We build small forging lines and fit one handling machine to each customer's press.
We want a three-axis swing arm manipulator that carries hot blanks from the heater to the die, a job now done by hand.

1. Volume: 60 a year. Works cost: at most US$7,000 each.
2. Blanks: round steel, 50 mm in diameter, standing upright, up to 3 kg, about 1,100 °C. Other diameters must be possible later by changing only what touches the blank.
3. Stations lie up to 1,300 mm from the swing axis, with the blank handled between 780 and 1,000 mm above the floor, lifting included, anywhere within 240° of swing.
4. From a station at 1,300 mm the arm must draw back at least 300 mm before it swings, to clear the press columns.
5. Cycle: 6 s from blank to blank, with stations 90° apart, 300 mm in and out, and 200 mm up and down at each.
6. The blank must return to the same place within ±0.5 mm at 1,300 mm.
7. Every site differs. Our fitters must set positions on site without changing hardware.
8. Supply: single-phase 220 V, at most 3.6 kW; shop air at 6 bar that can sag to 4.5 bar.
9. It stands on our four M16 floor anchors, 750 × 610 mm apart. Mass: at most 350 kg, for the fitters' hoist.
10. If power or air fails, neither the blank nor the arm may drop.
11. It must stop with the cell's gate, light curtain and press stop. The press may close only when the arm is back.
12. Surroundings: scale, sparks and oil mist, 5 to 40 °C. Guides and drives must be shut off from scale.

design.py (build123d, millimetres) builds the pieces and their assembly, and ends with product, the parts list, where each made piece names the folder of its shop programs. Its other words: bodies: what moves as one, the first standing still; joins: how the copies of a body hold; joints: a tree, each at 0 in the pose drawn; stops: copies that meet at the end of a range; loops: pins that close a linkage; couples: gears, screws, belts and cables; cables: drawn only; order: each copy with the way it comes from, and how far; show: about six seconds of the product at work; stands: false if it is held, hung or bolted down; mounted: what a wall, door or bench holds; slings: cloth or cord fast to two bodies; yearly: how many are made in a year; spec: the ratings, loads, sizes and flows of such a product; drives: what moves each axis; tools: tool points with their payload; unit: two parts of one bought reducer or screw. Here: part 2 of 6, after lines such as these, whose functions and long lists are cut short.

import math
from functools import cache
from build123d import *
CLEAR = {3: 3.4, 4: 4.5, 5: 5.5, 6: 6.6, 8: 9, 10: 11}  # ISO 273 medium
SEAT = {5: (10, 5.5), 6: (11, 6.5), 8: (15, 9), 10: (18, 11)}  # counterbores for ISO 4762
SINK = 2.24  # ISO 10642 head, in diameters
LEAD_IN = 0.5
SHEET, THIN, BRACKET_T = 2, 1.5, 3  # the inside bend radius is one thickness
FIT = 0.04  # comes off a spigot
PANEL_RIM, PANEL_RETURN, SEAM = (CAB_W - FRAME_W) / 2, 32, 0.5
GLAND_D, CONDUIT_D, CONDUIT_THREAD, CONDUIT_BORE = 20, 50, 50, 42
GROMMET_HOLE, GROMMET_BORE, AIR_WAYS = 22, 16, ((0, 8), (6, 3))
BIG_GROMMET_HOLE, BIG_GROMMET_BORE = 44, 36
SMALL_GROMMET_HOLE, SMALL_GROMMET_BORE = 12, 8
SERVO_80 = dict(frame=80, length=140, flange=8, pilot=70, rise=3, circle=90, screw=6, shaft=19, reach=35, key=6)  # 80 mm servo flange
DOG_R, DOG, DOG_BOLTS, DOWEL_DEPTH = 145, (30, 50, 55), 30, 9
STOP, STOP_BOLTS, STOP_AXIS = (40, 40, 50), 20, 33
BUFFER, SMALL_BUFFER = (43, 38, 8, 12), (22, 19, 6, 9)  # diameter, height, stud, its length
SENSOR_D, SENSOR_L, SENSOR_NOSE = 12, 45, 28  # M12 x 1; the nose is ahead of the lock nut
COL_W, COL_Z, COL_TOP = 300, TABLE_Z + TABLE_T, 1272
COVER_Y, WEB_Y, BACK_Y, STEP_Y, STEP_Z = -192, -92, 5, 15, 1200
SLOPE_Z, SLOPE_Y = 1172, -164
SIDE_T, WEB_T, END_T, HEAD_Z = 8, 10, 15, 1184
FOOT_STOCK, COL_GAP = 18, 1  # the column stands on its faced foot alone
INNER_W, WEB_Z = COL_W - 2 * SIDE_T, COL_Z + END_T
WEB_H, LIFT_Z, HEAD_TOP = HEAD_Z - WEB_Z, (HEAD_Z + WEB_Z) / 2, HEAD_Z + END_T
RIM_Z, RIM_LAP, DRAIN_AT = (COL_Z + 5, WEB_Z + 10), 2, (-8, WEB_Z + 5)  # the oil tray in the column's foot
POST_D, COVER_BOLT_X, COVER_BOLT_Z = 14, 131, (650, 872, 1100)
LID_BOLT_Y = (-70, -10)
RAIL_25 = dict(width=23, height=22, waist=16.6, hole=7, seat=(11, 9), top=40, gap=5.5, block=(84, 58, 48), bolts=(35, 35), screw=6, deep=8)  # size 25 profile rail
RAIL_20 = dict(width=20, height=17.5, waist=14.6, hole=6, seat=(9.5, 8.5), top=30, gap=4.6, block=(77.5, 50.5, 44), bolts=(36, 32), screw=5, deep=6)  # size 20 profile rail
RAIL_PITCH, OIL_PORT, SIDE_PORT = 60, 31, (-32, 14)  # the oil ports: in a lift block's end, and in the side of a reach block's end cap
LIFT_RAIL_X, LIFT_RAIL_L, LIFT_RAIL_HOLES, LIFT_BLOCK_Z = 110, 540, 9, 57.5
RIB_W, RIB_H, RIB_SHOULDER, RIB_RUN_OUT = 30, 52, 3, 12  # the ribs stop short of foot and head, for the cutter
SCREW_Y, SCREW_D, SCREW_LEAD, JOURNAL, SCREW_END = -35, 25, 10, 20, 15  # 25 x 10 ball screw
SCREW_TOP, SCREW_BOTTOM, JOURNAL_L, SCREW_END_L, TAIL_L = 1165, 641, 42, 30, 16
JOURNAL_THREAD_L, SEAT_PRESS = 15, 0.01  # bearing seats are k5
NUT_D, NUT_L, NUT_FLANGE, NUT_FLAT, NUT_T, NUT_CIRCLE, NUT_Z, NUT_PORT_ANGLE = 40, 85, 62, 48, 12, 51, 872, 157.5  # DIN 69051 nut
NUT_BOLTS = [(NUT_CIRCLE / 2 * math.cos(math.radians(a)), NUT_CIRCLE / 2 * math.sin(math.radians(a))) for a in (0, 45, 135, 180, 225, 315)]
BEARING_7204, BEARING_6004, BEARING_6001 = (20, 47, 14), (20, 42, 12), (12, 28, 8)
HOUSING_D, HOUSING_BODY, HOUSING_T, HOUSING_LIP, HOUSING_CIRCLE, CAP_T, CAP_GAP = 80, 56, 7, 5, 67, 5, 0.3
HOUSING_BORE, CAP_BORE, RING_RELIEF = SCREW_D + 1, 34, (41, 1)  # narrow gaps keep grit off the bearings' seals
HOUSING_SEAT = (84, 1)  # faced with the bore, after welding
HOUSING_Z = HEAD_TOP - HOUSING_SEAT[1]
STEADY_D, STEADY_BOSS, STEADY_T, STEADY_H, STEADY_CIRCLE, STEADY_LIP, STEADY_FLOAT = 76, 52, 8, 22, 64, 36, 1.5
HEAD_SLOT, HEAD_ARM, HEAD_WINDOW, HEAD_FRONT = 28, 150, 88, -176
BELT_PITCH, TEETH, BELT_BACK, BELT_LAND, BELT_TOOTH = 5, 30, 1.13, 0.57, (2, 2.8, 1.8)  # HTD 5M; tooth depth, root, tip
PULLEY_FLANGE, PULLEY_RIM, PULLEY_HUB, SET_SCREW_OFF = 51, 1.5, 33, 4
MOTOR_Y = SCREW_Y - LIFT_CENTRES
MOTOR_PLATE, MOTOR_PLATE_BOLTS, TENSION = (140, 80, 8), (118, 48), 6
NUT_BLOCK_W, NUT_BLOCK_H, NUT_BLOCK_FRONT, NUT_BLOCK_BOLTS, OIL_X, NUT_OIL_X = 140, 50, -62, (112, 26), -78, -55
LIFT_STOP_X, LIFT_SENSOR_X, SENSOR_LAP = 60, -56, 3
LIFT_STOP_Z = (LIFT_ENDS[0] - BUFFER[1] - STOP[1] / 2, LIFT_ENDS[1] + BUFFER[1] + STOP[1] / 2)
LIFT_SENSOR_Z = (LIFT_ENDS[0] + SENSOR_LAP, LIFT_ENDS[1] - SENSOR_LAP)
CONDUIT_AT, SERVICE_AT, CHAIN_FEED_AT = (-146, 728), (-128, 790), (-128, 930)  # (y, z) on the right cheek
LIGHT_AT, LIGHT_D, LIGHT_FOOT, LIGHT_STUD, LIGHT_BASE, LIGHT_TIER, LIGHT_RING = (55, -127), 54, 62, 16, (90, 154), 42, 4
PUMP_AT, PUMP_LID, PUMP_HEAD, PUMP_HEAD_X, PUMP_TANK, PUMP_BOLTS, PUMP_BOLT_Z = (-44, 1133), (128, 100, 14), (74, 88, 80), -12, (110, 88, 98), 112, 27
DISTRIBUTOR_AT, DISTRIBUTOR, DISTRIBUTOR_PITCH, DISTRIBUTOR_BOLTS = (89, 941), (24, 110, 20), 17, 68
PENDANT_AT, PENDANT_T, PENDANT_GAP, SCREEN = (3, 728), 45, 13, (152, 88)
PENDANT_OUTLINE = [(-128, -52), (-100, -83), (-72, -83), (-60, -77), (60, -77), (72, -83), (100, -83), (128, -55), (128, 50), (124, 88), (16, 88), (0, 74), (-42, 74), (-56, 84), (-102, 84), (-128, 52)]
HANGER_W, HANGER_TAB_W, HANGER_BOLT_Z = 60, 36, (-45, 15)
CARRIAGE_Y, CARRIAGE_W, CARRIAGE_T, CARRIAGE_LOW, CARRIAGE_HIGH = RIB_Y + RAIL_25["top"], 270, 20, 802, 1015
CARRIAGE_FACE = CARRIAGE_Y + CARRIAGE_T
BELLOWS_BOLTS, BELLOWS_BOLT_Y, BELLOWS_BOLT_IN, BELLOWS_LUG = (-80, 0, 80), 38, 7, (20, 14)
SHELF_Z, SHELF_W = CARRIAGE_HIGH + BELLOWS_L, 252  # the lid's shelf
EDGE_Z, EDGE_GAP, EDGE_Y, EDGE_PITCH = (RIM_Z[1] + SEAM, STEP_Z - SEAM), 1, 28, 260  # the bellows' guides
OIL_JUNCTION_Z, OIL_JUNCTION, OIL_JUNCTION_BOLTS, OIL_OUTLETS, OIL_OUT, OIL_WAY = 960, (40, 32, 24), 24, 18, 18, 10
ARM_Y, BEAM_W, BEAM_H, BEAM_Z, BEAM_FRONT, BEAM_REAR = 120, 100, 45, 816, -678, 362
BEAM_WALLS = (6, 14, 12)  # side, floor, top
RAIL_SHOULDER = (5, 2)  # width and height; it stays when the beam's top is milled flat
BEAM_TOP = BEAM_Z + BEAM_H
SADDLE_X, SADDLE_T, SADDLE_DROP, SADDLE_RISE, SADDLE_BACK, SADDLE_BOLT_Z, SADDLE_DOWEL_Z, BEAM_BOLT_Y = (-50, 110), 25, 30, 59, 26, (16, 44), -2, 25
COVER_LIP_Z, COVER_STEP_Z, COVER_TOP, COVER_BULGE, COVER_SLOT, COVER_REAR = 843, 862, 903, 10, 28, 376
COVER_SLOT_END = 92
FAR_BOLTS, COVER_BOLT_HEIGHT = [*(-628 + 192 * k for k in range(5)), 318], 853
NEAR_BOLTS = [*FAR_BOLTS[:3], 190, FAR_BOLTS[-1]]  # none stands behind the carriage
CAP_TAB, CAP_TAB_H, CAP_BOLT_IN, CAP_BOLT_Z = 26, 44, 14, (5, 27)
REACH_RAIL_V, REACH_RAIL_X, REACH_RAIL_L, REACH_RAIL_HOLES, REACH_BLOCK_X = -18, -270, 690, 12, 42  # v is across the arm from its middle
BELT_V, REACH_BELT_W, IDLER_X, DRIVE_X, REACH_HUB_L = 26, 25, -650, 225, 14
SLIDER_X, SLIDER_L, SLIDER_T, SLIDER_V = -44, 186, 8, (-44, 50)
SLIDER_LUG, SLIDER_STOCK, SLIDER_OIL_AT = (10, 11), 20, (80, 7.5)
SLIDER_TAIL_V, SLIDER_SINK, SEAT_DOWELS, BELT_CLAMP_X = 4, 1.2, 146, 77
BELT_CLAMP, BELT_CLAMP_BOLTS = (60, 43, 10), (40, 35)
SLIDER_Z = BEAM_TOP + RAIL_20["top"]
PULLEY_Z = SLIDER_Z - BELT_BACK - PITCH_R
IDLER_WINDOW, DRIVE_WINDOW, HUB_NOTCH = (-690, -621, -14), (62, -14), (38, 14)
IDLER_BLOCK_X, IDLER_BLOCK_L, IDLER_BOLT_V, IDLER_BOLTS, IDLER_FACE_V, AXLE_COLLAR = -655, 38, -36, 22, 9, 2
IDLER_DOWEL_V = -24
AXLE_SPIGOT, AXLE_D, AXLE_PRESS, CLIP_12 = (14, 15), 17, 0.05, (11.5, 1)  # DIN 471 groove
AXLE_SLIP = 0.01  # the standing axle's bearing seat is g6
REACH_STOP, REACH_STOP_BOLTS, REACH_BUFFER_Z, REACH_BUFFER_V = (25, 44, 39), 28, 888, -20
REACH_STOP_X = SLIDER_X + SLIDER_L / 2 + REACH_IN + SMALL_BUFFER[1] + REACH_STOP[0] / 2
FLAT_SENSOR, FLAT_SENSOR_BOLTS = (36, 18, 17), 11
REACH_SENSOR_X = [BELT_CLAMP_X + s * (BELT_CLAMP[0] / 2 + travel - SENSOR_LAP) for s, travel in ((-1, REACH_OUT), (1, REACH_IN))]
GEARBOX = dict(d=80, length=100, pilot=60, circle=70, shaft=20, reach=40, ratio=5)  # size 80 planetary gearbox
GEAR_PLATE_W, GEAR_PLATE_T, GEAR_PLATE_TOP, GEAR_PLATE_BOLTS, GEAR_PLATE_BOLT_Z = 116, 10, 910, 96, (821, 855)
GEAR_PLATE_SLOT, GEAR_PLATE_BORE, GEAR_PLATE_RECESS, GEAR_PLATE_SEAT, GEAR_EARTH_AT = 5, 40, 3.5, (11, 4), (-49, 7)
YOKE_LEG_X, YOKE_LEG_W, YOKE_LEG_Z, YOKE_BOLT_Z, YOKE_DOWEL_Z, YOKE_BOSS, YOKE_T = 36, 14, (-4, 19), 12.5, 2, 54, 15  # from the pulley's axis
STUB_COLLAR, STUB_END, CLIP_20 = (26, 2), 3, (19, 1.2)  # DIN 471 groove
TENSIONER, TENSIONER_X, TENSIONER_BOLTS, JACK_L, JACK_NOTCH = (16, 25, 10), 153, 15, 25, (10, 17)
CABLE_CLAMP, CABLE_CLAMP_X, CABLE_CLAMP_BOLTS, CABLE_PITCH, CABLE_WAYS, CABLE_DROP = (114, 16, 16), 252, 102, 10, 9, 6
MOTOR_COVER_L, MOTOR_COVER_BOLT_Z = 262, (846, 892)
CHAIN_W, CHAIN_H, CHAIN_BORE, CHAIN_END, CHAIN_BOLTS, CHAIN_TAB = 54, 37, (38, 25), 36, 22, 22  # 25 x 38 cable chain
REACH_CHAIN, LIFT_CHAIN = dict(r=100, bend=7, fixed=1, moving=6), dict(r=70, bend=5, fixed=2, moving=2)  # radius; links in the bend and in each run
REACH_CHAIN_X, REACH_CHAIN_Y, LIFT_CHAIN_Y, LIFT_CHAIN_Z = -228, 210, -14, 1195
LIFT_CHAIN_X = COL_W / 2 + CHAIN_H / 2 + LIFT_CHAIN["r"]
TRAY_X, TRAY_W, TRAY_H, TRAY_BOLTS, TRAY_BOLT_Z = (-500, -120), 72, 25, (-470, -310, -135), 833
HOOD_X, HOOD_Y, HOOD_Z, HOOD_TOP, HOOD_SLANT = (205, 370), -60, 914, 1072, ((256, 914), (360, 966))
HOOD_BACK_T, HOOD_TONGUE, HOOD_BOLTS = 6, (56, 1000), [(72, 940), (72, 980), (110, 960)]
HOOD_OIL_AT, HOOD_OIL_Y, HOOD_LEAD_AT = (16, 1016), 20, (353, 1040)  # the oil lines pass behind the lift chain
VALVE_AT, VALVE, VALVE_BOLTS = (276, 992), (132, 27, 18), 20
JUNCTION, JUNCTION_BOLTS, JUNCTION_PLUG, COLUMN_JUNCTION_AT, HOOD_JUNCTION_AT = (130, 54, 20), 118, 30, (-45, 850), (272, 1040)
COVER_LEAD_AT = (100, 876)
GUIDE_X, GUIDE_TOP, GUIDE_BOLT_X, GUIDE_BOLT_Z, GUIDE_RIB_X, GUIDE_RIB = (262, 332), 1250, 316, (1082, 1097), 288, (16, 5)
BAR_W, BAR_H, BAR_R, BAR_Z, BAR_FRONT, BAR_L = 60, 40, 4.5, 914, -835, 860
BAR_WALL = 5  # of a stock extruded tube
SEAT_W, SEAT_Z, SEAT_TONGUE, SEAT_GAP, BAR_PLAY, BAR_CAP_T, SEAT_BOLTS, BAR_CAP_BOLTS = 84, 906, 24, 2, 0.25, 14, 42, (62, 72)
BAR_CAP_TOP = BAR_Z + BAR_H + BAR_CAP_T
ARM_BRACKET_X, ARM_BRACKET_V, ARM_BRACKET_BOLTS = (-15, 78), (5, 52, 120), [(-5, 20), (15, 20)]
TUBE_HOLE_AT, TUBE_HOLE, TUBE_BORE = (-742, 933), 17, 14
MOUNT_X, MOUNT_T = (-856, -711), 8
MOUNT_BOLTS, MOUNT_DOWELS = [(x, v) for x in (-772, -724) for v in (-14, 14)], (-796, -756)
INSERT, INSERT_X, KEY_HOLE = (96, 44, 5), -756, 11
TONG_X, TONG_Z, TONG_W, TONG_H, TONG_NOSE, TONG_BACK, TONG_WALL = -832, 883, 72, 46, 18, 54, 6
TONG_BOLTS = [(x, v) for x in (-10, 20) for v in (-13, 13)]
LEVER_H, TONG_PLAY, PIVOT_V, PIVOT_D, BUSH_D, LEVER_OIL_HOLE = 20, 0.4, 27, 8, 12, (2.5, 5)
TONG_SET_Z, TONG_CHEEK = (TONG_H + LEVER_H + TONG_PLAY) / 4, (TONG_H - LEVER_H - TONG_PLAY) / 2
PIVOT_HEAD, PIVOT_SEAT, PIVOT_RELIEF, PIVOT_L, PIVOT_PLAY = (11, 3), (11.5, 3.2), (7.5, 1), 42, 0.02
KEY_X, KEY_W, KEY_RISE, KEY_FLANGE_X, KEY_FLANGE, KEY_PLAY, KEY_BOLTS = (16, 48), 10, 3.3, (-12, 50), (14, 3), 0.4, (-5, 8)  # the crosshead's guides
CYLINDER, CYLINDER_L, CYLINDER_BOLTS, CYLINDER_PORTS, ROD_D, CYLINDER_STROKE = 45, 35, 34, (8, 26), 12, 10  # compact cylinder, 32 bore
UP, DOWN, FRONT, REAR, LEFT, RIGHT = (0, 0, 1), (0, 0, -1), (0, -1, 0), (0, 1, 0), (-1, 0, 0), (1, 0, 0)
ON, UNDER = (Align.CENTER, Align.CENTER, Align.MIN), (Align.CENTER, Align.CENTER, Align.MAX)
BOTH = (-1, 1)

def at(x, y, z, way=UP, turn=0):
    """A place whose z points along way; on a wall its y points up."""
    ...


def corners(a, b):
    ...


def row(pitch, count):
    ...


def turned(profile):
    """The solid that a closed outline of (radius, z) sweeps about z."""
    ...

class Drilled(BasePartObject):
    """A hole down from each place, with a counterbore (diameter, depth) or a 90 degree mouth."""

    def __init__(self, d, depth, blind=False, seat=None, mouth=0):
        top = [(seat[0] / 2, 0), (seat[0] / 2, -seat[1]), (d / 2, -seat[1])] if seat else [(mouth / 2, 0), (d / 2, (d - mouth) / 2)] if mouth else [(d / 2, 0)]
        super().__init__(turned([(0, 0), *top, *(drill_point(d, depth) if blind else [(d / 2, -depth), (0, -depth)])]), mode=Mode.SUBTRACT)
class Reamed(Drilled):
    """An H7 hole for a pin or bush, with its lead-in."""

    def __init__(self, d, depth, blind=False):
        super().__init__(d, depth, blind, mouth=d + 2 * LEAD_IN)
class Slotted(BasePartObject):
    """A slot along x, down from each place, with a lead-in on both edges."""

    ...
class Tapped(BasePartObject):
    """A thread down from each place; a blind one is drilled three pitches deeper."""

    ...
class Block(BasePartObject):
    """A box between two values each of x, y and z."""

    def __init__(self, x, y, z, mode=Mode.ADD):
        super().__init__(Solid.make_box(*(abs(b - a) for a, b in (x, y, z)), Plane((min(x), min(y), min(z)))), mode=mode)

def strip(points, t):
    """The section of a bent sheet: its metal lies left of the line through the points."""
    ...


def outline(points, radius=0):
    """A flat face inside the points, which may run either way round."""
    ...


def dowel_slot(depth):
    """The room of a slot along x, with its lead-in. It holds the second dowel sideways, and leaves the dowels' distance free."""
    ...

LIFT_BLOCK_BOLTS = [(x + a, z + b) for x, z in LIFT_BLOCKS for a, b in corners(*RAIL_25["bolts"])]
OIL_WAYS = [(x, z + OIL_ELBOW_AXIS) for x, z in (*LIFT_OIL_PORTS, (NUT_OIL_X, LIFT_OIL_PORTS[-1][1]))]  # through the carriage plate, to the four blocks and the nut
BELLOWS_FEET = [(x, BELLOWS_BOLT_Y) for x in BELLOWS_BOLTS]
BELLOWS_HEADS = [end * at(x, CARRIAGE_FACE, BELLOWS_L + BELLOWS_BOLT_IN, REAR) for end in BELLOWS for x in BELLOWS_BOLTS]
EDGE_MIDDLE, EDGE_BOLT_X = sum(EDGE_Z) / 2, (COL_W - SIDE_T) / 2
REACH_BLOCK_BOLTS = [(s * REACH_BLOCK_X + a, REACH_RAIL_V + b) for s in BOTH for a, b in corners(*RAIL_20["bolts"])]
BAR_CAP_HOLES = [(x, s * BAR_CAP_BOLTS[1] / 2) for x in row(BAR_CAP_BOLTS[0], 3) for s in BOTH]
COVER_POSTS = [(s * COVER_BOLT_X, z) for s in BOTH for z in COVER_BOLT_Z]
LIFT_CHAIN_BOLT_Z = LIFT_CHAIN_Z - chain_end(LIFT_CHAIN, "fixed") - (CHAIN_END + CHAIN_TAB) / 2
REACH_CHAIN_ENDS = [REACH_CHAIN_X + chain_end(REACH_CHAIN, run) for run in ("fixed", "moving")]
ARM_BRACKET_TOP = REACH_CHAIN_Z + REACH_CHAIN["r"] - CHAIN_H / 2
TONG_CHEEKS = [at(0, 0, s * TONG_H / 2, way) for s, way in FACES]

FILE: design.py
def make_column_head():
    with BuildPart() as head:
        with BuildSketch():
            add(outline([(-INNER_W / 2, BACK_Y), (-INNER_W / 2, WEB_Y), (-HEAD_ARM / 2, WEB_Y), (-HEAD_ARM / 2, HEAD_FRONT), (-HEAD_WINDOW / 2, HEAD_FRONT), (-HEAD_WINDOW / 2, WEB_Y),
                         (0, WEB_Y), (0, SCREW_Y), (-HEAD_SLOT / 2, SCREW_Y), (-HEAD_SLOT / 2, BACK_Y)]))
            mirror(about=Plane.YZ)
        extrude(amount=END_T)
        with Locations((0, SCREW_Y, END_T)):
            Drilled(*HOUSING_SEAT)
        with Locations((0, SCREW_Y, END_T - HOUSING_SEAT[1])):
            Reamed(HOUSING_BODY, END_T)
            with PolarLocations(HOUSING_CIRCLE / 2, 4, 45):
                Tapped(6, END_T)
        with Locations((0, MOTOR_Y, END_T)):
            with GridLocations(*MOTOR_PLATE_BOLTS, 2, 2):
                Tapped(6, END_T)
    return head.part


def make_column_web():
    with BuildPart() as web:
        Box(INNER_W, WEB_H, WEB_T, align=UNDER)
        with Locations(*[(LIFT_STOP_X + s * STOP_BOLTS / 2, z - LIFT_Z) for z in LIFT_STOP_Z for s in BOTH]):
            Drilled(CLEAR[8], WEB_T)
        with Locations(*[(LIFT_SENSOR_X, z - LIFT_Z) for z in LIFT_SENSOR_Z]):
            Tapped(SENSOR_D, WEB_T)
        with Locations(*[(COLUMN_JUNCTION_AT[0] + x, COLUMN_JUNCTION_AT[1] - LIFT_Z) for x in row(JUNCTION_BOLTS, 2)]):
            Tapped(4, WEB_T)
    return web.part


@cache
def make_column_side():
    top = COL_TOP - SHEET - COL_Z
    with BuildPart() as side:
        with BuildSketch():
            add(outline([(WEB_Y, COL_GAP), (BACK_Y, COL_GAP), (BACK_Y, STEP_Z - COL_Z), (STEP_Y, STEP_Z - COL_Z), (STEP_Y, top - 3), (STEP_Y - 3, top), (WEB_Y, top)]))
        extrude(amount=SIDE_T / 2, both=True)
        with Locations(*[at(y, top, 0, REAR) for y in LID_BOLT_Y], *[at(BACK_Y, EDGE_MIDDLE + z - COL_Z, 0, RIGHT) for z in row(EDGE_PITCH, 3)]):
            Tapped(4, 10, blind=True)
    return side.part


def make_chain_side():
    with BuildPart() as side:
        add(make_column_side())
        with Locations(*[(LIFT_CHAIN_Y + s * CHAIN_BOLTS / 2, LIFT_CHAIN_BOLT_Z - COL_Z, SIDE_T / 2) for s in BOTH]):
            Tapped(5, SIDE_T)
        with Locations((DRAIN_AT[0], DRAIN_AT[1] - COL_Z, SIDE_T / 2)):
            Tapped(6, SIDE_T)
    return side.part


def make_drip_rim():
    """It shuts the foot to a tray for the spent oil, which is drained by the plug in the column's side."""
    with BuildPart() as rim:
        Box(INNER_W + 2 * RIM_LAP, RIM_Z[1] - RIM_Z[0], BRACKET_T, align=ON)
    return rim.part


@cache
def make_rail_rib():
    """The rail's seat, with the shoulder that it is pushed against, is cut after welding."""
    along = row(WEB_H - 2 * RIB_RUN_OUT, 2)
    with BuildPart() as rib:
        Block(along, (-RIB_W / 2, RIB_W / 2), (-RIB_H, RIB_SHOULDER))
        Block(along, (-RIB_W / 2, RAIL_25["width"] / 2), (0, RIB_SHOULDER), mode=Mode.SUBTRACT)
        with GridLocations(RAIL_PITCH, 0, LIFT_RAIL_HOLES, 1):
            Tapped(6, 14, blind=True)
    return rib.part


@cache
def make_cover_post():
    with BuildPart() as post:
        Cylinder(POST_D / 2, WEB_Y - COVER_Y - SHEET, align=UNDER)
        Tapped(6, 14, blind=True)
    return post.part


COVER_LINE = [(WEB_Y - SEAM, COL_TOP - COL_Z), (SLOPE_Y, COL_TOP - COL_Z), (COVER_Y, SLOPE_Z - COL_Z), (COVER_Y, COL_GAP)]


def make_front_cover():
    with BuildPart() as cover:
        extrude(Plane.YZ.offset(SHEET - COL_W / 2) * strip(COVER_LINE, SHEET), amount=COL_W - 2 * SHEET - SEAM)
        with Locations(at(0, COVER_Y, -COL_Z, FRONT)):
            with Locations(*COVER_POSTS):
                Drilled(CLEAR[6], SHEET)
            with Locations(*[(PUMP_AT[0] + s * PUMP_BOLTS / 2, PUMP_AT[1] + PUMP_BOLT_Z) for s in BOTH]):
                Drilled(CLEAR[5], SHEET)
            with Locations(*[(DISTRIBUTOR_AT[0], DISTRIBUTOR_AT[1] + s * DISTRIBUTOR_BOLTS / 2) for s in BOTH]):
                Drilled(CLEAR[4], SHEET)
            with Locations(*[(PENDANT_AT[0], PENDANT_AT[1] + z) for z in HANGER_BOLT_Z]):
                Drilled(CLEAR[4], SHEET)
        with Locations((*LIGHT_AT, COL_TOP - COL_Z)):
            Drilled(LIGHT_STUD + 0.5, SHEET)
    return cover.part


def cheek_plate(back):
    with BuildPart() as cheek:
        with BuildSketch() as face:
            add(outline([(back, COL_TOP - COL_Z), *COVER_LINE[1:], (back, COL_GAP)]))
            for corner in COVER_LINE[1:3]:
                fillet(face.vertices().sort_by_distance(corner)[0], 2 * SHEET)
        extrude(amount=SHEET)
    return cheek.part


def make_left_cheek():
    return cheek_plate(WEB_Y - SEAM)


def make_right_cheek():
    """It is part of the column, so the front cover comes off without the conduit."""
    with BuildPart() as cheek:
        add(cheek_plate(WEB_Y))
        for (y, z), d in ((CONDUIT_AT, CONDUIT_THREAD + 0.5), (SERVICE_AT, GROMMET_HOLE), (CHAIN_FEED_AT, BIG_GROMMET_HOLE)):
            with Locations((y, z - COL_Z)):
                Hole(d / 2)
    return cheek.part


def make_column_lid():
    """The upper bellows hangs under its shelf."""
    back, shelf = STEP_Y + SHEET, SHELF_Z + SHEET - COL_TOP
    tip = BELLOWS_BOLT_Y + BELLOWS_BOLT_IN
    with BuildPart() as lid:
        extrude(Plane.YZ * strip([(tip, shelf), (back, shelf), (back, 0), (WEB_Y + SEAM, 0)], SHEET), amount=COL_W / 2, both=True)
        for s in BOTH:
            Block((s * SHELF_W / 2, s * COL_W / 2), (STEP_Y, tip), (shelf - SHEET, shelf + SHEET + SEAM), mode=Mode.SUBTRACT)
        with Locations(*[(s * (COL_W - SIDE_T) / 2, y) for s in BOTH for y in LID_BOLT_Y], *[(x, y, shelf) for x, y in BELLOWS_FEET]):
            Drilled(CLEAR[4], SHEET)
    return lid.part


@cache
def make_bellows_guide():
    """It covers the gap between the column's side and the open ends of the folds."""
    leg = CARRIAGE_W / 2 + EDGE_GAP - EDGE_BOLT_X
    with BuildPart() as guide:
        extrude(Plane.XZ * strip([(leg, EDGE_Y - BACK_Y), (leg, 0), (SIDE_T / 2, 0)], THIN), amount=(EDGE_Z[1] - EDGE_Z[0]) / 2, both=True)
        with Locations(*[(0, z, THIN) for z in row(EDGE_PITCH, 3)]):
            Drilled(CLEAR[4], THIN)
    return guide.part


def make_bearing_housing():
    """Its lip carries the outer rings alone, and runs close round the screw."""
    c, bore, body, (relief, deep) = LEAD_IN, BEARING_7204[1] / 2, (HOUSING_BODY - FIT) / 2, RING_RELIEF
    floor = SCREW_TOP - HOUSING_Z
    low = floor - HOUSING_LIP
    with BuildPart() as housing:
        add(turned([(HOUSING_BORE / 2, low), (body - 1, low), (body, low + 1), (body, 0), (HOUSING_D / 2 - c, 0), (HOUSING_D / 2, c), (HOUSING_D / 2, HOUSING_T - c),
                    (HOUSING_D / 2 - c, HOUSING_T), (bore + 1, HOUSING_T), (bore, HOUSING_T - 1), (bore, floor), (relief / 2, floor), (relief / 2, floor - deep), (HOUSING_BORE / 2, floor - deep)]))
        with PolarLocations(HOUSING_CIRCLE / 2, 4, 45):
            Hole(CLEAR[6] / 2)
    return housing.part


def make_bearing_cap():
    """Its flange stands clear of the housing, so the screws clamp the outer rings. Its bore runs close round the lock nut and the pulley's hub."""
    c, spigot, (relief, deep) = LEAD_IN, BEARING_7204[1] / 2 - 0.05, RING_RELIEF
    low = SCREW_TOP + 2 * BEARING_7204[2] - HOUSING_Z - HOUSING_T - CAP_GAP
    with BuildPart() as cap:
        add(turned([(relief / 2, low), (spigot - c, low), (spigot, low + c), (spigot, 0), (HOUSING_D / 2 - c, 0), (HOUSING_D / 2, c), (HOUSING_D / 2, CAP_T - c),
                    (HOUSING_D / 2 - c, CAP_T), (CAP_BORE / 2 + c, CAP_T), (CAP_BORE / 2, CAP_T - c), (CAP_BORE / 2, low + deep), (relief / 2, low + deep)]))
        with PolarLocations(HOUSING_CIRCLE / 2, 4, 45):
            Hole(CLEAR[6] / 2)
    return cap.part


def make_steady_housing():
    """The bearing floats above its shoulder, so that the screw can grow as it warms."""
    c, bore = LEAD_IN, BEARING_6004[1] / 2
    floor = SCREW_BOTTOM - BEARING_6004[2] - STEADY_FLOAT - WEB_Z
    with BuildPart() as housing:
        add(turned([(STEADY_LIP / 2, 0), (STEADY_D / 2 - c, 0), (STEADY_D / 2, c), (STEADY_D / 2, STEADY_T - c), (STEADY_D / 2 - c, STEADY_T), (STEADY_BOSS / 2, STEADY_T),
                    (STEADY_BOSS / 2, STEADY_H - c), (STEADY_BOSS / 2 - c, STEADY_H), (bore + 1, STEADY_H), (bore, STEADY_H - 1), (bore, floor), (STEADY_LIP / 2, floor)]))
        with PolarLocations(STEADY_CIRCLE / 2, 4, 45):
            Hole(CLEAR[6] / 2)
    return housing.part


def make_motor_plate():
    with BuildPart() as plate:
        with BuildSketch():
            RectangleRounded(*MOTOR_PLATE[:2], 4)
            with GridLocations(*MOTOR_PLATE_BOLTS, 2, 2):
                SlotCenterToCenter(TENSION, CLEAR[6], rotation=90, mode=Mode.SUBTRACT)
        extrude(amount=MOTOR_PLATE[2])
        with Locations(at(0, 0, 0, DOWN)):
            Drilled(SERVO_80["pilot"], MOTOR_PLATE[2], mouth=SERVO_80["pilot"] + 2 * LEAD_IN)
            with PolarLocations(SERVO_80["circle"] / 2, 4, 45):
                Tapped(6, MOTOR_PLATE[2])
    return plate.part


HANGER_SHELF, HANGER_HOOK = PENDANT_OUTLINE[3][1], (42, 90)


def make_pendant_hanger():
    front = -PENDANT_GAP - PENDANT_T - SHEET - SEAM
    line = [(front, HANGER_SHELF + 10), (front, HANGER_SHELF - SHEET), (0, HANGER_SHELF - SHEET), (0, HANGER_HOOK[0]), (-10, HANGER_HOOK[0]), (-10, HANGER_HOOK[1])]
    with BuildPart() as hanger:
        extrude(Plane.YZ * strip(line, SHEET), amount=HANGER_W / 2, both=True)
        for s in BOTH:  # the tongue bears the pendant; the narrow tab below keeps it upright
            Block((s * HANGER_TAB_W / 2, s * HANGER_W), (front, 0), (HANGER_SHELF - SHEET, HANGER_BOLT_Z[0] - 15), mode=Mode.SUBTRACT)
        with Locations(*[at(0, 0, z, REAR) for z in HANGER_BOLT_Z]):
            Drilled(CLEAR[4], SHEET)
    return hanger.part

# ================================================================ made pieces: carriage and beam
def make_carriage_plate():
    """Both sides are faced, for the guide blocks and for the saddles."""
    with BuildPart() as plate:
        Block((-CARRIAGE_W / 2, CARRIAGE_W / 2), (0, CARRIAGE_T), (CARRIAGE_LOW - LIFT_Z, CARRIAGE_HIGH - LIFT_Z))
        chamfer(plate.edges().filter_by(Axis.Y), 3)
        with Locations(*[at(x, CARRIAGE_T, z, REAR) for x, z in LIFT_BLOCK_BOLTS]):
            Drilled(CLEAR[6], CARRIAGE_T, seat=SEAT[6])
        with Locations(*[at(x, CARRIAGE_T, NUT_Z + NUT_BLOCK_H / 2 + z - LIFT_Z, REAR) for x, z in corners(*NUT_BLOCK_BOLTS)]):
            Drilled(CLEAR[8], CARRIAGE_T, seat=SEAT[8])
        with Locations(*[at(x, CARRIAGE_T, z - LIFT_Z, REAR) for x, z in [*HOOD_BOLTS, *((x, BEAM_Z + z) for x in SADDLE_X for z in SADDLE_BOLT_Z)]]):
            Tapped(8, CARRIAGE_T)
        with Locations(*[at(x, CARRIAGE_T, BEAM_Z + SADDLE_DOWEL_Z - LIFT_Z, REAR) for x in SADDLE_X]):
            Reamed(6, 11, blind=True)
        with Locations(*[at(x, CARRIAGE_T, OIL_JUNCTION_Z - LIFT_Z, REAR) for x in row(OIL_JUNCTION_BOLTS, 2)]):
            Tapped(4, 13, blind=True)
        with Locations(*[Pos(0, -CARRIAGE_Y, -LIFT_Z) * place for place in BELLOWS_HEADS]):
            Tapped(4, 10, blind=True)
        with Locations(*[at(x, CARRIAGE_T, z - LIFT_Z, REAR) for x, z in OIL_WAYS]):
            Drilled(OIL_WAY, CARRIAGE_T)
    return plate.part


def make_nut_block():
    back, middle = CARRIAGE_Y - SCREW_Y, NUT_BLOCK_H / 2
    with BuildPart() as block:
        Block((-NUT_BLOCK_W / 2, NUT_BLOCK_W / 2), (NUT_BLOCK_FRONT - SCREW_Y, back), (0, NUT_BLOCK_H))
        with Locations(at(0, 0, 0, DOWN)):
            Drilled(NUT_D, NUT_BLOCK_H, mouth=NUT_D + 2 * LEAD_IN)
            with Locations(*NUT_BOLTS):
                Tapped(6, 16, blind=True)
        with Locations(*[at(x, back, middle + z, REAR) for x, z in corners(*NUT_BLOCK_BOLTS)]):
            Tapped(8, 16, blind=True)
    return block.part


@cache
def make_saddle():
    middle = ARM_Y - CARRIAGE_FACE
    tip = middle + BEAM_W / 2
    with BuildPart() as saddle:
        with BuildSketch(Plane.YZ) as face:
            add(outline([(0, -SADDLE_DROP), (tip - 12, -SADDLE_DROP), (tip, 12 - SADDLE_DROP), (tip, 0), (SADDLE_BACK, 0), (SADDLE_BACK, SADDLE_RISE), (0, SADDLE_RISE)]))
            fillet(face.vertices().sort_by_distance((SADDLE_BACK, 0))[0], 7)
        extrude(amount=SADDLE_T / 2, both=True)
        with Locations(*[at(0, SADDLE_BACK, z, REAR) for z in SADDLE_BOLT_Z]):
            Drilled(CLEAR[8], SADDLE_BACK, seat=SEAT[8])
        with Locations(*[at(0, middle + s * BEAM_BOLT_Y, -SADDLE_DROP, DOWN) for s in BOTH]):
            Drilled(CLEAR[8], SADDLE_DROP, seat=SEAT[8])
        with Locations(at(0, middle, 0)):
            Reamed(6, 13, blind=True)
        with Locations(at(0, 0, SADDLE_DOWEL_Z, FRONT)):
            Reamed(6, 14, blind=True)
    return saddle.part


def make_beam():
    """A hollow aluminium section: the rail lies on its milled top, against a shoulder, and the belt returns inside it."""
    side, floor, top = BEAM_WALLS
    inside = BEAM_W / 2 - side
    with BuildPart() as beam:
        with BuildSketch(Plane.YZ.offset(BEAM_FRONT + SHEET)):  # it stops short of the end caps' bends
            Rectangle(BEAM_W, BEAM_H, align=(Align.CENTER, Align.MIN))
            with Locations((0, floor)):
                Rectangle(2 * inside, BEAM_H - floor - top, align=(Align.CENTER, Align.MIN), mode=Mode.SUBTRACT)
        extrude(amount=BEAM_REAR - BEAM_FRONT - 2 * SHEET)
        edge = REACH_RAIL_V - RAIL_20["width"] / 2
        Block([REACH_RAIL_X + x for x in row(REACH_RAIL_L, 2)], (edge - RAIL_SHOULDER[0], edge), (BEAM_H, BEAM_H + RAIL_SHOULDER[1]))
        front, rear, near = IDLER_WINDOW
        with BuildSketch(Plane.XY.offset(BEAM_H)):  # the idler block bears on the step in its window
            for x0, x1, v in ((front, IDLER_BLOCK_X + IDLER_BLOCK_L / 2, near), (front, rear, IDLER_FACE_V), (DRIVE_X - DRIVE_WINDOW[0] / 2, DRIVE_X + DRIVE_WINDOW[0] / 2, DRIVE_WINDOW[1])):
                with Locations((x0, v)):
                    RectangleRounded(x1 - x0, inside - v, 4.5, align=(Align.MIN, Align.MIN))
        extrude(amount=-top, mode=Mode.SUBTRACT)
        Block((DRIVE_X - HUB_NOTCH[0] / 2, DRIVE_X + HUB_NOTCH[0] / 2), (inside, BEAM_W / 2), (BEAM_H - HUB_NOTCH[1], BEAM_H), mode=Mode.SUBTRACT)
        with Locations((0, 0, BEAM_H)):
            with Locations(*[(REACH_RAIL_X + x, REACH_RAIL_V) for x in row(RAIL_PITCH, REACH_RAIL_HOLES)], *[(IDLER_BLOCK_X + s * IDLER_BOLTS / 2, IDLER_BOLT_V) for s in BOTH],
                           *[(REACH_STOP_X, REACH_BUFFER_V + s * REACH_STOP_BOLTS / 2) for s in BOTH]):
                Tapped(5, top)
            with Locations(*[(x + s * FLAT_SENSOR_BOLTS / 2, BELT_V) for x in REACH_SENSOR_X for s in BOTH]):
                Tapped(3, top)
            with Locations((IDLER_BLOCK_X, IDLER_DOWEL_V)):
                Reamed(8, top)
        with Locations(*[at(CABLE_CLAMP_X + x, 0, 0, DOWN) for x in row(CABLE_CLAMP_BOLTS, 2)]):
            Tapped(5, floor)
        with Locations(*[at(x, s * BEAM_BOLT_Y, 0, DOWN) for x in SADDLE_X for s in BOTH]):
            Tapped(8, floor)
        with Locations(*[at(x, 0, 0, DOWN) for x in SADDLE_X]):
            Reamed(6, floor)
        ends = (BEAM_FRONT + CAP_BOLT_IN, BEAM_REAR - CAP_BOLT_IN)
        for s, way, bolts in ((-1, FRONT, NEAR_BOLTS), (1, REAR, FAR_BOLTS)):
            covers = [(x, COVER_BOLT_HEIGHT - BEAM_Z) for x in bolts]
            deep = [(x, CAP_BOLT_Z[0]) for x in ends] + (covers if s < 0 else covers[1:])
            thin = [(x, CAP_BOLT_Z[1]) for x in ends]
            if s > 0:
                deep += [(DRIVE_X + t * GEAR_PLATE_BOLTS / 2, z - BEAM_Z) for t in BOTH for z in GEAR_PLATE_BOLT_Z]
                deep += [(TENSIONER_X, (TENSIONER[1] - TENSIONER_BOLTS) / 2)]
                thin += [covers[0], (TENSIONER_X, (TENSIONER[1] + TENSIONER_BOLTS) / 2), *((x, TRAY_BOLT_Z - BEAM_Z) for x in TRAY_BOLTS)]
            with Locations(*[at(x, s * BEAM_W / 2, z, way) for x, z in deep]):
                Tapped(5, 12, blind=True)
            with Locations(*[at(x, s * BEAM_W / 2, z, way) for x, z in thin]):
                Tapped(5, side)
    return beam.part


def beam_cover(bolts):
    """The cover on the near side; the slider's tongue runs between the two."""
    wall, out = -BEAM_W / 2, -BEAM_W / 2 - COVER_BULGE
    lip, step, top = (z - BEAM_Z for z in (COVER_LIP_Z, COVER_STEP_Z, COVER_TOP))
    with BuildPart() as cover:
        section = strip([(-COVER_SLOT / 2, top), (out, top), (out, step), (wall - THIN, step), (wall - THIN, lip)], THIN)
        extrude(Plane.YZ.offset(BEAM_FRONT - SHEET) * section, amount=COVER_REAR - BEAM_FRONT + SHEET)
        for ends in ((BEAM_FRONT - SHEET, BEAM_FRONT + CAP_TAB), (BEAM_REAR - CAP_TAB, COVER_REAR)):  # the lip stops short of the end caps
            Block(ends, (wall - 2.5 * THIN, wall), (lip, step + THIN), mode=Mode.SUBTRACT)
        with Locations(*[at(x, wall - THIN, COVER_BOLT_HEIGHT - BEAM_Z, FRONT) for x in bolts]):
            Drilled(CLEAR[5], THIN)
    return cover.part


def make_near_cover():
    """It slides off to the rear of the built machine once the rear end cap is off."""
    return beam_cover(NEAR_BOLTS)


def make_far_cover():
    with BuildPart() as cover:
        add(mirror(beam_cover(FAR_BOLTS), about=Plane.XZ, mode=Mode.PRIVATE))
        Block((COVER_SLOT_END, COVER_REAR), (SEAM - COVER_SLOT / 2, COVER_SLOT / 2), (COVER_TOP - THIN - BEAM_Z, COVER_TOP - BEAM_Z))  # shuts the slot over the drive pulley
        Block([DRIVE_X + x for x in row(GEAR_PLATE_W + 14, 2)], (BEAM_W / 2 - 2, BEAM_W), (0, COVER_TOP - BEAM_Z), mode=Mode.SUBTRACT)
        with Locations(at(COVER_LEAD_AT[0], BEAM_W / 2 + COVER_BULGE, COVER_LEAD_AT[1] - BEAM_Z, REAR)):
            Drilled(SMALL_GROMMET_HOLE, THIN)
    return cover.part


@cache
def make_end_cap():
    half, wide = BEAM_W / 2, BEAM_W / 2 + COVER_BULGE - THIN - SEAM
    step, top = COVER_STEP_Z + THIN + SEAM - BEAM_Z, COVER_TOP - THIN - SEAM - BEAM_Z
    neck = half - 2 * SHEET
    with BuildPart() as cap:
        extrude(strip([(CAP_TAB - SEAM, half + SHEET), (-SHEET, half + SHEET), (-SHEET, -half - SHEET), (CAP_TAB - SEAM, -half - SHEET)], SHEET), amount=CAP_TAB_H)
        with BuildSketch(Plane.YZ):
            add(outline([(0, CAP_TAB_H), (neck, CAP_TAB_H), (neck, CAP_TAB_H + 3), (half - SEAM, CAP_TAB_H + 3), (half - SEAM, step), (wide - 1, step), (wide, step + 1), (wide, top - 1), (wide - 1, top), (0, top)]))
            mirror(about=Plane.YZ)
        extrude(amount=-SHEET)
        with Locations(*[at(CAP_BOLT_IN, s * (half + SHEET), z, way) for s, way in ((-1, FRONT), (1, REAR)) for z in CAP_BOLT_Z]):
            Drilled(CLEAR[5], SHEET)
    return cap.part


def make_idler_block():
    """The belt pulls its cheek against the beam; the dowel takes the belt's offset and the blow on the outer buffer."""
    tower, cheek, high = IDLER_BOLT_V + 7, IDLER_WINDOW[2] + 5, REACH_STOP[2]
    with BuildPart() as block:
        section = outline([(IDLER_BOLT_V - 8, 0), (cheek, 0), (cheek, -BEAM_WALLS[2]), (IDLER_FACE_V, -BEAM_WALLS[2]), (IDLER_FACE_V, high), (tower, high), (tower, 10), (IDLER_BOLT_V - 8, 10)])
        extrude(Plane.YZ * section, amount=IDLER_BLOCK_L / 2, both=True)
        with Locations(*[(x, IDLER_BOLT_V, 10) for x in row(IDLER_BOLTS, 2)]):
            Drilled(CLEAR[5], 10)
        with Locations(at(0, IDLER_DOWEL_V, 0, DOWN)):
            Reamed(8, DOWEL_DEPTH, blind=True)
        with Locations(at(IDLER_X - IDLER_BLOCK_X, IDLER_FACE_V, PULLEY_Z - BEAM_TOP, REAR)):
            Reamed(AXLE_SPIGOT[0], AXLE_SPIGOT[1] + 1, blind=True)
        with Locations(at(IDLER_BLOCK_L / 2, REACH_BUFFER_V, REACH_BUFFER_Z - BEAM_TOP, RIGHT)):
            Tapped(SMALL_BUFFER[2], 12, blind=True)
    return block.part


IDLER_W = REACH_BELT_W + 2 + 2 * PULLEY_RIM


def make_idler_axle():
    """The bearings' inner rings slide on by hand; the collar and the circlip hold them."""
    c, r, seat = LEAD_IN, (BEARING_6001[0] - AXLE_SLIP) / 2, AXLE_COLLAR + IDLER_W
    spigot, deep, groove, wide = (AXLE_SPIGOT[0] + AXLE_PRESS) / 2, AXLE_SPIGOT[1], CLIP_12[0] / 2, CLIP_12[1] + 0.1
    with BuildPart() as axle:
        add(turned([(0, -deep), (spigot - c, -deep), (spigot, 1 - deep), (spigot, 0), (AXLE_D / 2, 0), (AXLE_D / 2, AXLE_COLLAR), (r, AXLE_COLLAR), (r, seat), (groove, seat), (groove, seat + wide),
                    (r, seat + wide), (r, seat + 2.2), (r - 0.3, seat + 2.5), (0, seat + 2.5)]))
    return axle.part


# Out from the gearbox's face: the pulley's end and the outboard bearing; the yoke's length is from the plate's far face
STUB_Z = BEAM_W / 2 + GEAR_PLATE_T - BELT_V + IDLER_W / 2
OUTBOARD_Z = STUB_Z + STUB_COLLAR[1]
YOKE_L = OUTBOARD_Z + YOKE_T - GEAR_PLATE_T
YOKE_BOLTS, YOKE_DOWELS = ([(s * YOKE_LEG_X, z) for s in BOTH] for z in (YOKE_BOLT_Z, YOKE_DOWEL_Z))


def make_stub_axle():
    """It lengthens the gearbox's shaft: the pulley's bore centres it, and a screw draws it against the shaft's end."""
    c, r, bore, groove = LEAD_IN, (BEARING_6004[0] + SEAT_PRESS) / 2, CLEAR[6] / 2, CLIP_20[0] / 2
    spigot, low, (collar, thick) = (GEARBOX["shaft"] - FIT / 2) / 2, GEARBOX["reach"] - STUB_Z, STUB_COLLAR
    seat = thick + BEARING_6004[2]
    clip, end = seat + CLIP_20[1] + 0.1, seat + STUB_END
    with BuildPart() as axle:
        add(turned([(bore, low), (spigot - c, low), (spigot, low + c), (spigot, 0), (collar / 2, 0), (collar / 2, thick), (r, thick), (r, seat), (groove, seat), (groove, clip), (r, clip),
                    (r, end - c), (r - c, end), (bore, end)]))
    return axle.part


def make_bearing_yoke():
    """It stands on the gearbox plate, inside the belt's loop, and takes two thirds of the belt's pull off the gearbox. The bearing floats in its bore."""
    half, (low, high) = YOKE_LEG_X + YOKE_LEG_W / 2, YOKE_LEG_Z
    slot = dowel_slot(DOWEL_DEPTH)
    with BuildPart() as yoke:
        with BuildSketch() as face:
            Circle(YOKE_BOSS / 2)
            with Locations((0, low)):
                Rectangle(2 * half, high - low, align=(Align.CENTER, Align.MIN))
            fillet(face.vertices().filter_by(lambda v: abs(v.X) < YOKE_BOSS / 2 and abs(v.Y) > 1), 6.5)
        extrude(amount=YOKE_L)
        Block(row(2 * YOKE_LEG_X - YOKE_LEG_W, 2), row(YOKE_BOSS, 2), (0, YOKE_L - YOKE_T), mode=Mode.SUBTRACT)
        with Locations(at(0, 0, YOKE_L - YOKE_T, DOWN)):
            Reamed(BEARING_6004[1], YOKE_T)
        with Locations(*[at(x, z, 0, DOWN) for x, z in YOKE_BOLTS]):
            Drilled(CLEAR[6], YOKE_L)
        with Locations(at(*YOKE_DOWELS[0], 0, DOWN)):
            Reamed(5, DOWEL_DEPTH, blind=True)
        with Locations(at(*YOKE_DOWELS[1], 0, DOWN)):
            add(slot, mode=Mode.SUBTRACT)
    return yoke.part


def make_reach_stop():
    with BuildPart() as stop:
        Box(*REACH_STOP, align=ON)
        with Locations(*[(0, s * REACH_STOP_BOLTS / 2, REACH_STOP[2]) for s in BOTH]):
            Drilled(CLEAR[5], REACH_STOP[2], seat=SEAT[5])
        with Locations(at(-REACH_STOP[0] / 2, 0, REACH_BUFFER_Z - BEAM_TOP, LEFT)):
            Tapped(SMALL_BUFFER[2], REACH_STOP[0])
    return stop.part


def make_tension_block():
    """Its screw pushes the gearbox plate along its slots, and stays there as a stop against the belt's pull."""
    length, _, thick = TENSIONER
    with BuildPart() as block:
        Box(*TENSIONER, align=ON)
        with GridLocations(0, TENSIONER_BOLTS, 1, 2):
            Hole(CLEAR[5] / 2)
        with Locations(at(length / 2, 0, thick / 2, RIGHT)):
            Tapped(5, length)
    return block.part


def make_gearbox_plate():
    with BuildPart() as plate:
        Block((-GEAR_PLATE_W / 2, GEAR_PLATE_W / 2), (BEAM_Z - PULLEY_Z, GEAR_PLATE_TOP - PULLEY_Z), (-GEAR_PLATE_T, 0))
        chamfer(plate.edges().filter_by(Axis.Z).group_by(Axis.Y)[-1], 2)
        Drilled(GEARBOX["pilot"], GEAR_PLATE_RECESS, mouth=GEARBOX["pilot"] + 2 * LEAD_IN)
        Drilled(GEAR_PLATE_BORE, GEAR_PLATE_T)
        with BuildSketch():
            with Locations(*[(s * GEAR_PLATE_BOLTS / 2, z - PULLEY_Z) for s in BOTH for z in GEAR_PLATE_BOLT_Z]):
                SlotCenterToCenter(GEAR_PLATE_SLOT, CLEAR[5])
        extrude(amount=-GEAR_PLATE_T, mode=Mode.SUBTRACT)
        with Locations(GEAR_EARTH_AT):
            Tapped(5, GEAR_PLATE_T)
        with Locations(*YOKE_BOLTS):
            Tapped(6, GEAR_PLATE_T)
        with Locations(*YOKE_DOWELS):
            Reamed(5, GEAR_PLATE_T)
        with Locations(at(0, 0, -GEAR_PLATE_T, DOWN)):
            with PolarLocations(GEARBOX["circle"] / 2, 4, 45):
                Drilled(CLEAR[6], GEAR_PLATE_T, seat=GEAR_PLATE_SEAT)
        with Locations(*[at(s * GEAR_PLATE_W / 2, z - PULLEY_Z, -GEAR_PLATE_T / 2, way) for s, way in ((-1, LEFT), (1, RIGHT)) for z in MOTOR_COVER_BOLT_Z]):
            Tapped(4, 9, blind=True)
    return plate.part


def make_motor_cover():
    half, top = GEAR_PLATE_W / 2 + THIN, GEAR_PLATE_TOP + THIN - BEAM_Z
    with BuildPart() as cover:
        extrude(Plane.XZ * strip([(half, 0), (half, top), (-half, top), (-half, 0)], THIN), amount=-MOTOR_COVER_L)
        end = MOTOR_COVER_L + 2 * THIN + SEAM
        extrude(Plane.YZ * strip([(end, 0), (end, top), (MOTOR_COVER_L - 10, top)], THIN), amount=half - 2 * THIN - SEAM, both=True)
        Block((-half, THIN - half), (0, JACK_NOTCH[0]), (0, JACK_NOTCH[1]), mode=Mode.SUBTRACT)
        with Locations(*[at(s * half, GEAR_PLATE_T / 2, z - BEAM_Z, way) for s, way in ((-1, LEFT), (1, RIGHT)) for z in MOTOR_COVER_BOLT_Z]):
            Drilled(CLEAR[4], THIN)
    return cover.part


def make_chain_tray():
    across = REACH_CHAIN_Y - ARM_Y - BEAM_W / 2
    with BuildPart() as tray:
        extrude(Plane.YZ.offset(TRAY_X[0]) * strip([(0, TRAY_H), (0, 0), (TRAY_W, 0)], SHEET), amount=TRAY_X[1] - TRAY_X[0])
        with Locations(*[at(x, 0, TRAY_BOLT_Z - BEAM_Z, FRONT) for x in TRAY_BOLTS], *[at(REACH_CHAIN_ENDS[0], across + s * CHAIN_BOLTS / 2, 0, DOWN) for s in BOTH]):
            Drilled(CLEAR[5], SHEET)
    return tray.part


def make_hood_back():
    (x0, x1), (x, high) = HOOD_X, HOOD_TONGUE
    with BuildPart() as back:
        with BuildSketch():
            with Locations((-x0, -HOOD_Z)):
                add(outline([(x, HOOD_Z), *HOOD_SLANT, (x1, HOOD_SLANT[1][1]), (x1, HOOD_TOP), (x0, HOOD_TOP), (x0, high), (x, high)], 2))
        extrude(amount=-HOOD_BACK_T)
        with Locations((-x0, -HOOD_Z)):
            with Locations(*HOOD_BOLTS):
                Drilled(CLEAR[8], HOOD_BACK_T)
            with Locations(*[(VALVE_AT[0] + s * VALVE_BOLTS / 2, VALVE_AT[1]) for s in BOTH]):
                Drilled(CLEAR[4], HOOD_BACK_T)
            with Locations(*[(HOOD_JUNCTION_AT[0] + x, HOOD_JUNCTION_AT[1]) for x in row(JUNCTION_BOLTS, 2)]):
                Tapped(4, HOOD_BACK_T)
            with Locations(HOOD_LEAD_AT):
                Drilled(GROMMET_HOLE, HOOD_BACK_T)
    return back.part


def make_valve_hood():
    width, depth = HOOD_X[1] - HOOD_X[0], CARRIAGE_FACE - HOOD_Y
    (xa, za), (xb, zb) = ((x - HOOD_X[0], z - HOOD_Z) for x, z in HOOD_SLANT)
    with BuildPart() as hood:
        extrude(strip([(0, 0), (0, -depth), (width, -depth), (width, 0)], SHEET), amount=HOOD_TOP - SHEET - HOOD_Z)
        extrude(Plane.XZ * outline([(xa, za), (xb, zb), (width, zb), (width, za)]), amount=depth, mode=Mode.SUBTRACT)
        with Locations(at(0, HOOD_OIL_AT[0] - CARRIAGE_FACE, HOOD_OIL_AT[1] - HOOD_Z, LEFT)):
            Drilled(GROMMET_HOLE, SHEET)
    return hood.part


def make_hood_top():
    with BuildPart() as top:
        with BuildSketch() as face:
            Rectangle(HOOD_X[1] - HOOD_X[0], CARRIAGE_FACE - HOOD_Y, align=(Align.MIN, Align.MAX))
            fillet(face.vertices().group_by(Axis.Y)[0], 2 * SHEET)
            with Locations((LIFT_CHAIN_X + LIFT_CHAIN["r"] - HOOD_X[0], LIFT_CHAIN_Y - CARRIAGE_FACE)):
                RectangleRounded(CHAIN_BORE[1] + 4, CHAIN_BORE[0] + 4, 3, mode=Mode.SUBTRACT)
        extrude(amount=-SHEET)
    return top.part


def make_chain_guide():
    (x0, x1), width = (x - GUIDE_X[1] for x in GUIDE_X), CHAIN_W + 3 * SHEET
    with BuildPart() as guide:
        extrude(strip([(x0, 0), (x1, 0), (x1, width), (x0 / 2, width)], SHEET), amount=GUIDE_TOP - HOOD_TOP)
        with Locations(*[at(GUIDE_BOLT_X - GUIDE_X[1], 0, z - HOOD_TOP, FRONT) for z in GUIDE_BOLT_Z]):
            Drilled(CLEAR[5], SHEET)
    return guide.part


def make_guide_rib():
    with BuildPart() as rib:
        extrude(outline([(0, 0), (GUIDE_RIB[0], 0), (GUIDE_RIB[1], GUIDE_TOP - HOOD_TOP - 4), (0, GUIDE_TOP - HOOD_TOP - 4)]), amount=BRACKET_T)
    return rib.part


# ================================================================ made pieces: slider, bar and tongs
def make_slider_plate():
    """The belt is clamped under its tail. A lug under each end meets the buffer, ahead of the guide block."""
    clamp, (lug, drop) = BELT_CLAMP_X - SLIDER_X, SLIDER_LUG
    with BuildPart() as plate:
        Block((-SLIDER_L / 2, SLIDER_L / 2), SLIDER_V, (-drop, SLIDER_T))
        Block((0, clamp + BELT_CLAMP[0] / 2), (SLIDER_TAIL_V, SLIDER_V[1]), (-drop, SLIDER_T))
        fillet(plate.edges().filter_by(Axis.Z), 3)
        Block(row(SLIDER_L - 2 * lug, 2), SLIDER_V, (-drop, 0), mode=Mode.SUBTRACT)
        Block((-SLIDER_L, SLIDER_L), (0, SLIDER_V[1]), (-drop, 0), mode=Mode.SUBTRACT)
        with Locations((0, 0, SLIDER_T)):
            with Locations(*REACH_BLOCK_BOLTS):
                Drilled(CLEAR[5], SLIDER_T, mouth=5 * SINK + 2 * SLIDER_SINK)
            with GridLocations(SEAT_DOWELS, 0, 2, 1):
                Reamed(5, SLIDER_T)
            with GridLocations(SEAT_BOLTS, 0, 3, 1):
                Tapped(6, SLIDER_T)
            with Locations(*[(clamp + x, BELT_V + v) for x, v in corners(*BELT_CLAMP_BOLTS)]):
                Drilled(CLEAR[4], SLIDER_T, mouth=4 * SINK)
            with Locations(SLIDER_OIL_AT):
                Drilled(CLEAR[4], SLIDER_T)
    return plate.part


def make_belt_clamp():
    """Its grooves take the belt's teeth; the screws press the belt's back onto the slider."""
    with BuildPart() as clamp:
        Box(*BELT_CLAMP, align=UNDER)
        with BuildSketch():
            with GridLocations(BELT_PITCH, 0, BELT_CLAMP[0] // BELT_PITCH, 1):
                SlotCenterToCenter(REACH_BELT_W, 3, rotation=90)
        extrude(amount=-BELT_TOOTH[0] - 0.2, mode=Mode.SUBTRACT)
        with GridLocations(*BELT_CLAMP_BOLTS, 2, 2):
            Tapped(4, BELT_CLAMP[2])
    return clamp.part


def make_bar_seat():
    tongue, floor, top = SLIDER_Z + SLIDER_T - SEAT_Z, BAR_Z - SEAT_Z, BAR_Z + BAR_H - SEAT_GAP - SEAT_Z
    along, slot = (-SLIDER_L / 2, SLIDER_L / 2), dowel_slot(DOWEL_DEPTH)
    with BuildPart() as seat:
        Block(along, (-SEAT_W / 2, SEAT_W / 2), (0, top))
        Block(along, (-SEAT_TONGUE / 2, SEAT_TONGUE / 2), (tongue, 0))
        with Locations((0, 0, top)):
            Slotted(BAR_W + 2 * BAR_PLAY, top - floor, SLIDER_L)
        with Locations((*SLIDER_OIL_AT, floor)):
            Drilled(CLEAR[4], floor - tongue)
        with Locations(*[(x, 0, floor) for x in row(SEAT_BOLTS, 3)]):
            Drilled(CLEAR[6], floor - tongue, seat=SEAT[6])
        with Locations(*[(x, v, top) for x, v in BAR_CAP_HOLES]):
            Tapped(6, 18, blind=True)
        with Locations(at(-SEAT_DOWELS / 2, 0, tongue, DOWN)):
            Reamed(5, DOWEL_DEPTH, blind=True)
        with Locations(at(SEAT_DOWELS / 2, 0, tongue, DOWN)):
            add(slot, mode=Mode.SUBTRACT)
    return seat.part


def make_bar_cap():
    with BuildPart() as cap:
        Box(SLIDER_L, SEAT_W + 4, BAR_CAP_T, align=UNDER)
        with Locations(*BAR_CAP_HOLES):
            Drilled(CLEAR[6], BAR_CAP_T, seat=SEAT[6])
        with Locations(*[(x - SLIDER_X, v) for x, v in ARM_BRACKET_BOLTS]):
            Tapped(5, BAR_CAP_T)
    return cap.part


def make_chain_bracket():
    """Its shelf lies under the end link alone, so the links ahead of it are free to bend."""
    (x0, x1), (v0, v1, v2), top = ARM_BRACKET_X, ARM_BRACKET_V, ARM_BRACKET_TOP - BAR_CAP_TOP - BRACKET_T
    shelf, clear = REACH_CHAIN_ENDS[1] - CHAIN_END / 2 + 2, 4 * BRACKET_T
    with BuildPart() as bracket:
        extrude(Plane.YZ.offset(x0) * strip([(v0, 0), (v1, 0), (v1, top), (v2, top)], BRACKET_T), amount=x1 - x0)
        extrude(Plane.XZ * outline([(x0, clear), (shelf, top - clear), (shelf, top + clear), (x0, top + clear)]), amount=-v2, mode=Mode.SUBTRACT)
        with Locations(*[at(x, v, 0, DOWN) for x, v in ARM_BRACKET_BOLTS], *[at(REACH_CHAIN_ENDS[1], REACH_CHAIN_Y - ARM_Y + s * CHAIN_BOLTS / 2, top, DOWN) for s in BOTH]):
            Drilled(CLEAR[5], BRACKET_T)
    return bracket.part


def make_bar():
    slot = dowel_slot(BAR_WALL)
    with BuildPart() as bar:
        with BuildSketch(Plane.YZ):
            RectangleRounded(BAR_W, BAR_H, BAR_R)
            RectangleRounded(BAR_W - 2 * BAR_WALL, BAR_H - 2 * BAR_WALL, 0.5, mode=Mode.SUBTRACT)
        extrude(amount=BAR_L)
        with Locations(*[at(x - BAR_FRONT, v, -BAR_H / 2, DOWN) for x, v in MOUNT_BOLTS]):
            Drilled(CLEAR[6], BAR_WALL)
        with Locations(*[(x - BAR_FRONT, v, BAR_H / 2) for x, v in MOUNT_BOLTS]):  # the tongs' screws go in from above
            Drilled(KEY_HOLE, BAR_WALL)
        with Locations(at(MOUNT_DOWELS[0] - BAR_FRONT, 0, -BAR_H / 2, DOWN)):
            Reamed(5, BAR_WALL)
        with Locations(at(MOUNT_DOWELS[1] - BAR_FRONT, 0, -BAR_H / 2, DOWN)):
            add(slot, mode=Mode.SUBTRACT)
        with Locations(at(TUBE_HOLE_AT[0] - BAR_FRONT, -BAR_W / 2, TUBE_HOLE_AT[1] - BAR_Z - BAR_H / 2, FRONT)):
            Drilled(TUBE_HOLE, BAR_WALL)
    return bar.part


def make_clamp_plate():
    with BuildPart() as plate:
        Box(*INSERT, align=ON)
        with Locations(*[(x - INSERT_X, v, INSERT[2]) for x, v in MOUNT_BOLTS]):
            Drilled(CLEAR[6], INSERT[2])
    return plate.part


def make_tong_mount():
    with BuildPart() as mount:
        Block([x - TONG_X for x in MOUNT_X], (-BAR_W / 2, BAR_W / 2), (-MOUNT_T, 0))
        chamfer(mount.edges().filter_by(Axis.Z), 3)
        with Locations(*TONG_BOLTS):
            Drilled(CLEAR[5], MOUNT_T, mouth=5 * SINK)
        with Locations(*[(x - TONG_X, 0) for x in MOUNT_DOWELS]):
            Reamed(5, MOUNT_T)
        with Locations(*[(x - TONG_X, v) for x, v in MOUNT_BOLTS]):
            Tapped(6, MOUNT_T)
    return mount.part


def key_outline(ends, width, play=0):
    with BuildSketch() as face:
        with Locations((sum(ends) / 2, 0)):
            SlotOverall(ends[1] - ends[0] + play, width + play)
    return face.sketch

def make_tong_body():
    """The pivot pins hang by their heads in its upper cheek, where the mount shuts them in."""
    with BuildPart() as body:
        Block((-TONG_NOSE, TONG_BACK), (-TONG_W / 2, TONG_W / 2), (-TONG_H / 2, TONG_H / 2))
        chamfer(body.edges().filter_by(Axis.Z).group_by(Axis.X)[0], 4)
        with Locations(at(-TONG_NOSE, 0, 0, LEFT)):
            Slotted(LEVER_H + TONG_PLAY, TONG_NOSE + TONG_BACK - TONG_WALL, TONG_W)
        with Locations(*[(0, s * PIVOT_V, TONG_H / 2) for s in BOTH]):
            Drilled(PIVOT_D, TONG_H, seat=PIVOT_SEAT)
        with Locations(*[(x, v, TONG_H / 2) for x, v in TONG_BOLTS]):
            Tapped(5, TONG_CHEEK)
        for cheek in TONG_CHEEKS:
            extrude(cheek * key_outline(KEY_FLANGE_X, KEY_FLANGE[0], KEY_PLAY), amount=-KEY_FLANGE[1], mode=Mode.SUBTRACT)
            extrude(cheek * key_outline(KEY_X, KEY_W), amount=-TONG_CHEEK, mode=Mode.SUBTRACT)
            with Locations(*[cheek * Pos(x, 0, -KEY_FLANGE[1]) for x in KEY_BOLTS]):
                Tapped(4, TONG_CHEEK - KEY_FLANGE[1])
        with Locations(*[at(0, s * TONG_W / 2, t * TONG_SET_Z, way) for s, way in ((-1, FRONT), (1, REAR)) for t in BOTH]):
            Tapped(4, TONG_W / 2 - PIVOT_V)
        with Locations(at(TONG_BACK, 0, 0, RIGHT)):
            Drilled(ROD_D + 1, TONG_WALL)
            with GridLocations(CYLINDER_BOLTS, CYLINDER_BOLTS, 2, 2):
                Tapped(5, 12, blind=True)
    return body.part


@cache
def make_guide_key():
    """One stands in each cheek. They take the blank's side load off the piston rod: 750 N on 100 mm2 in a full stop of the swing."""
    with BuildPart() as key:
        extrude(key_outline(KEY_FLANGE_X, KEY_FLANGE[0]), amount=-KEY_FLANGE[1])
        extrude(key_outline(KEY_X, KEY_W, -FIT), amount=-TONG_CHEEK - KEY_RISE)
        with Locations(*[(x, 0) for x in KEY_BOLTS]):
            Drilled(CLEAR[4], KEY_FLANGE[1], mouth=4 * SINK)
    return key.part


@cache
def make_pivot_pin(grind=0):
    """The underside of its head is z = 0; grind is left on the shank's radius until it is hard."""
    c, r, (head, high), (neck, wide) = LEAD_IN, (PIVOT_D - PIVOT_PLAY) / 2 + grind, PIVOT_HEAD, PIVOT_RELIEF
    with BuildPart() as pin:
        add(turned([(0, -PIVOT_L), (PIVOT_D / 2 - c, -PIVOT_L), (r, r - PIVOT_D / 2 + c - PIVOT_L), (r, -wide), (neck / 2, -wide), (neck / 2, 0),
                    (head / 2, 0), (head / 2, high - c), (head / 2 - c, high), (0, high)]))
    return pin.part
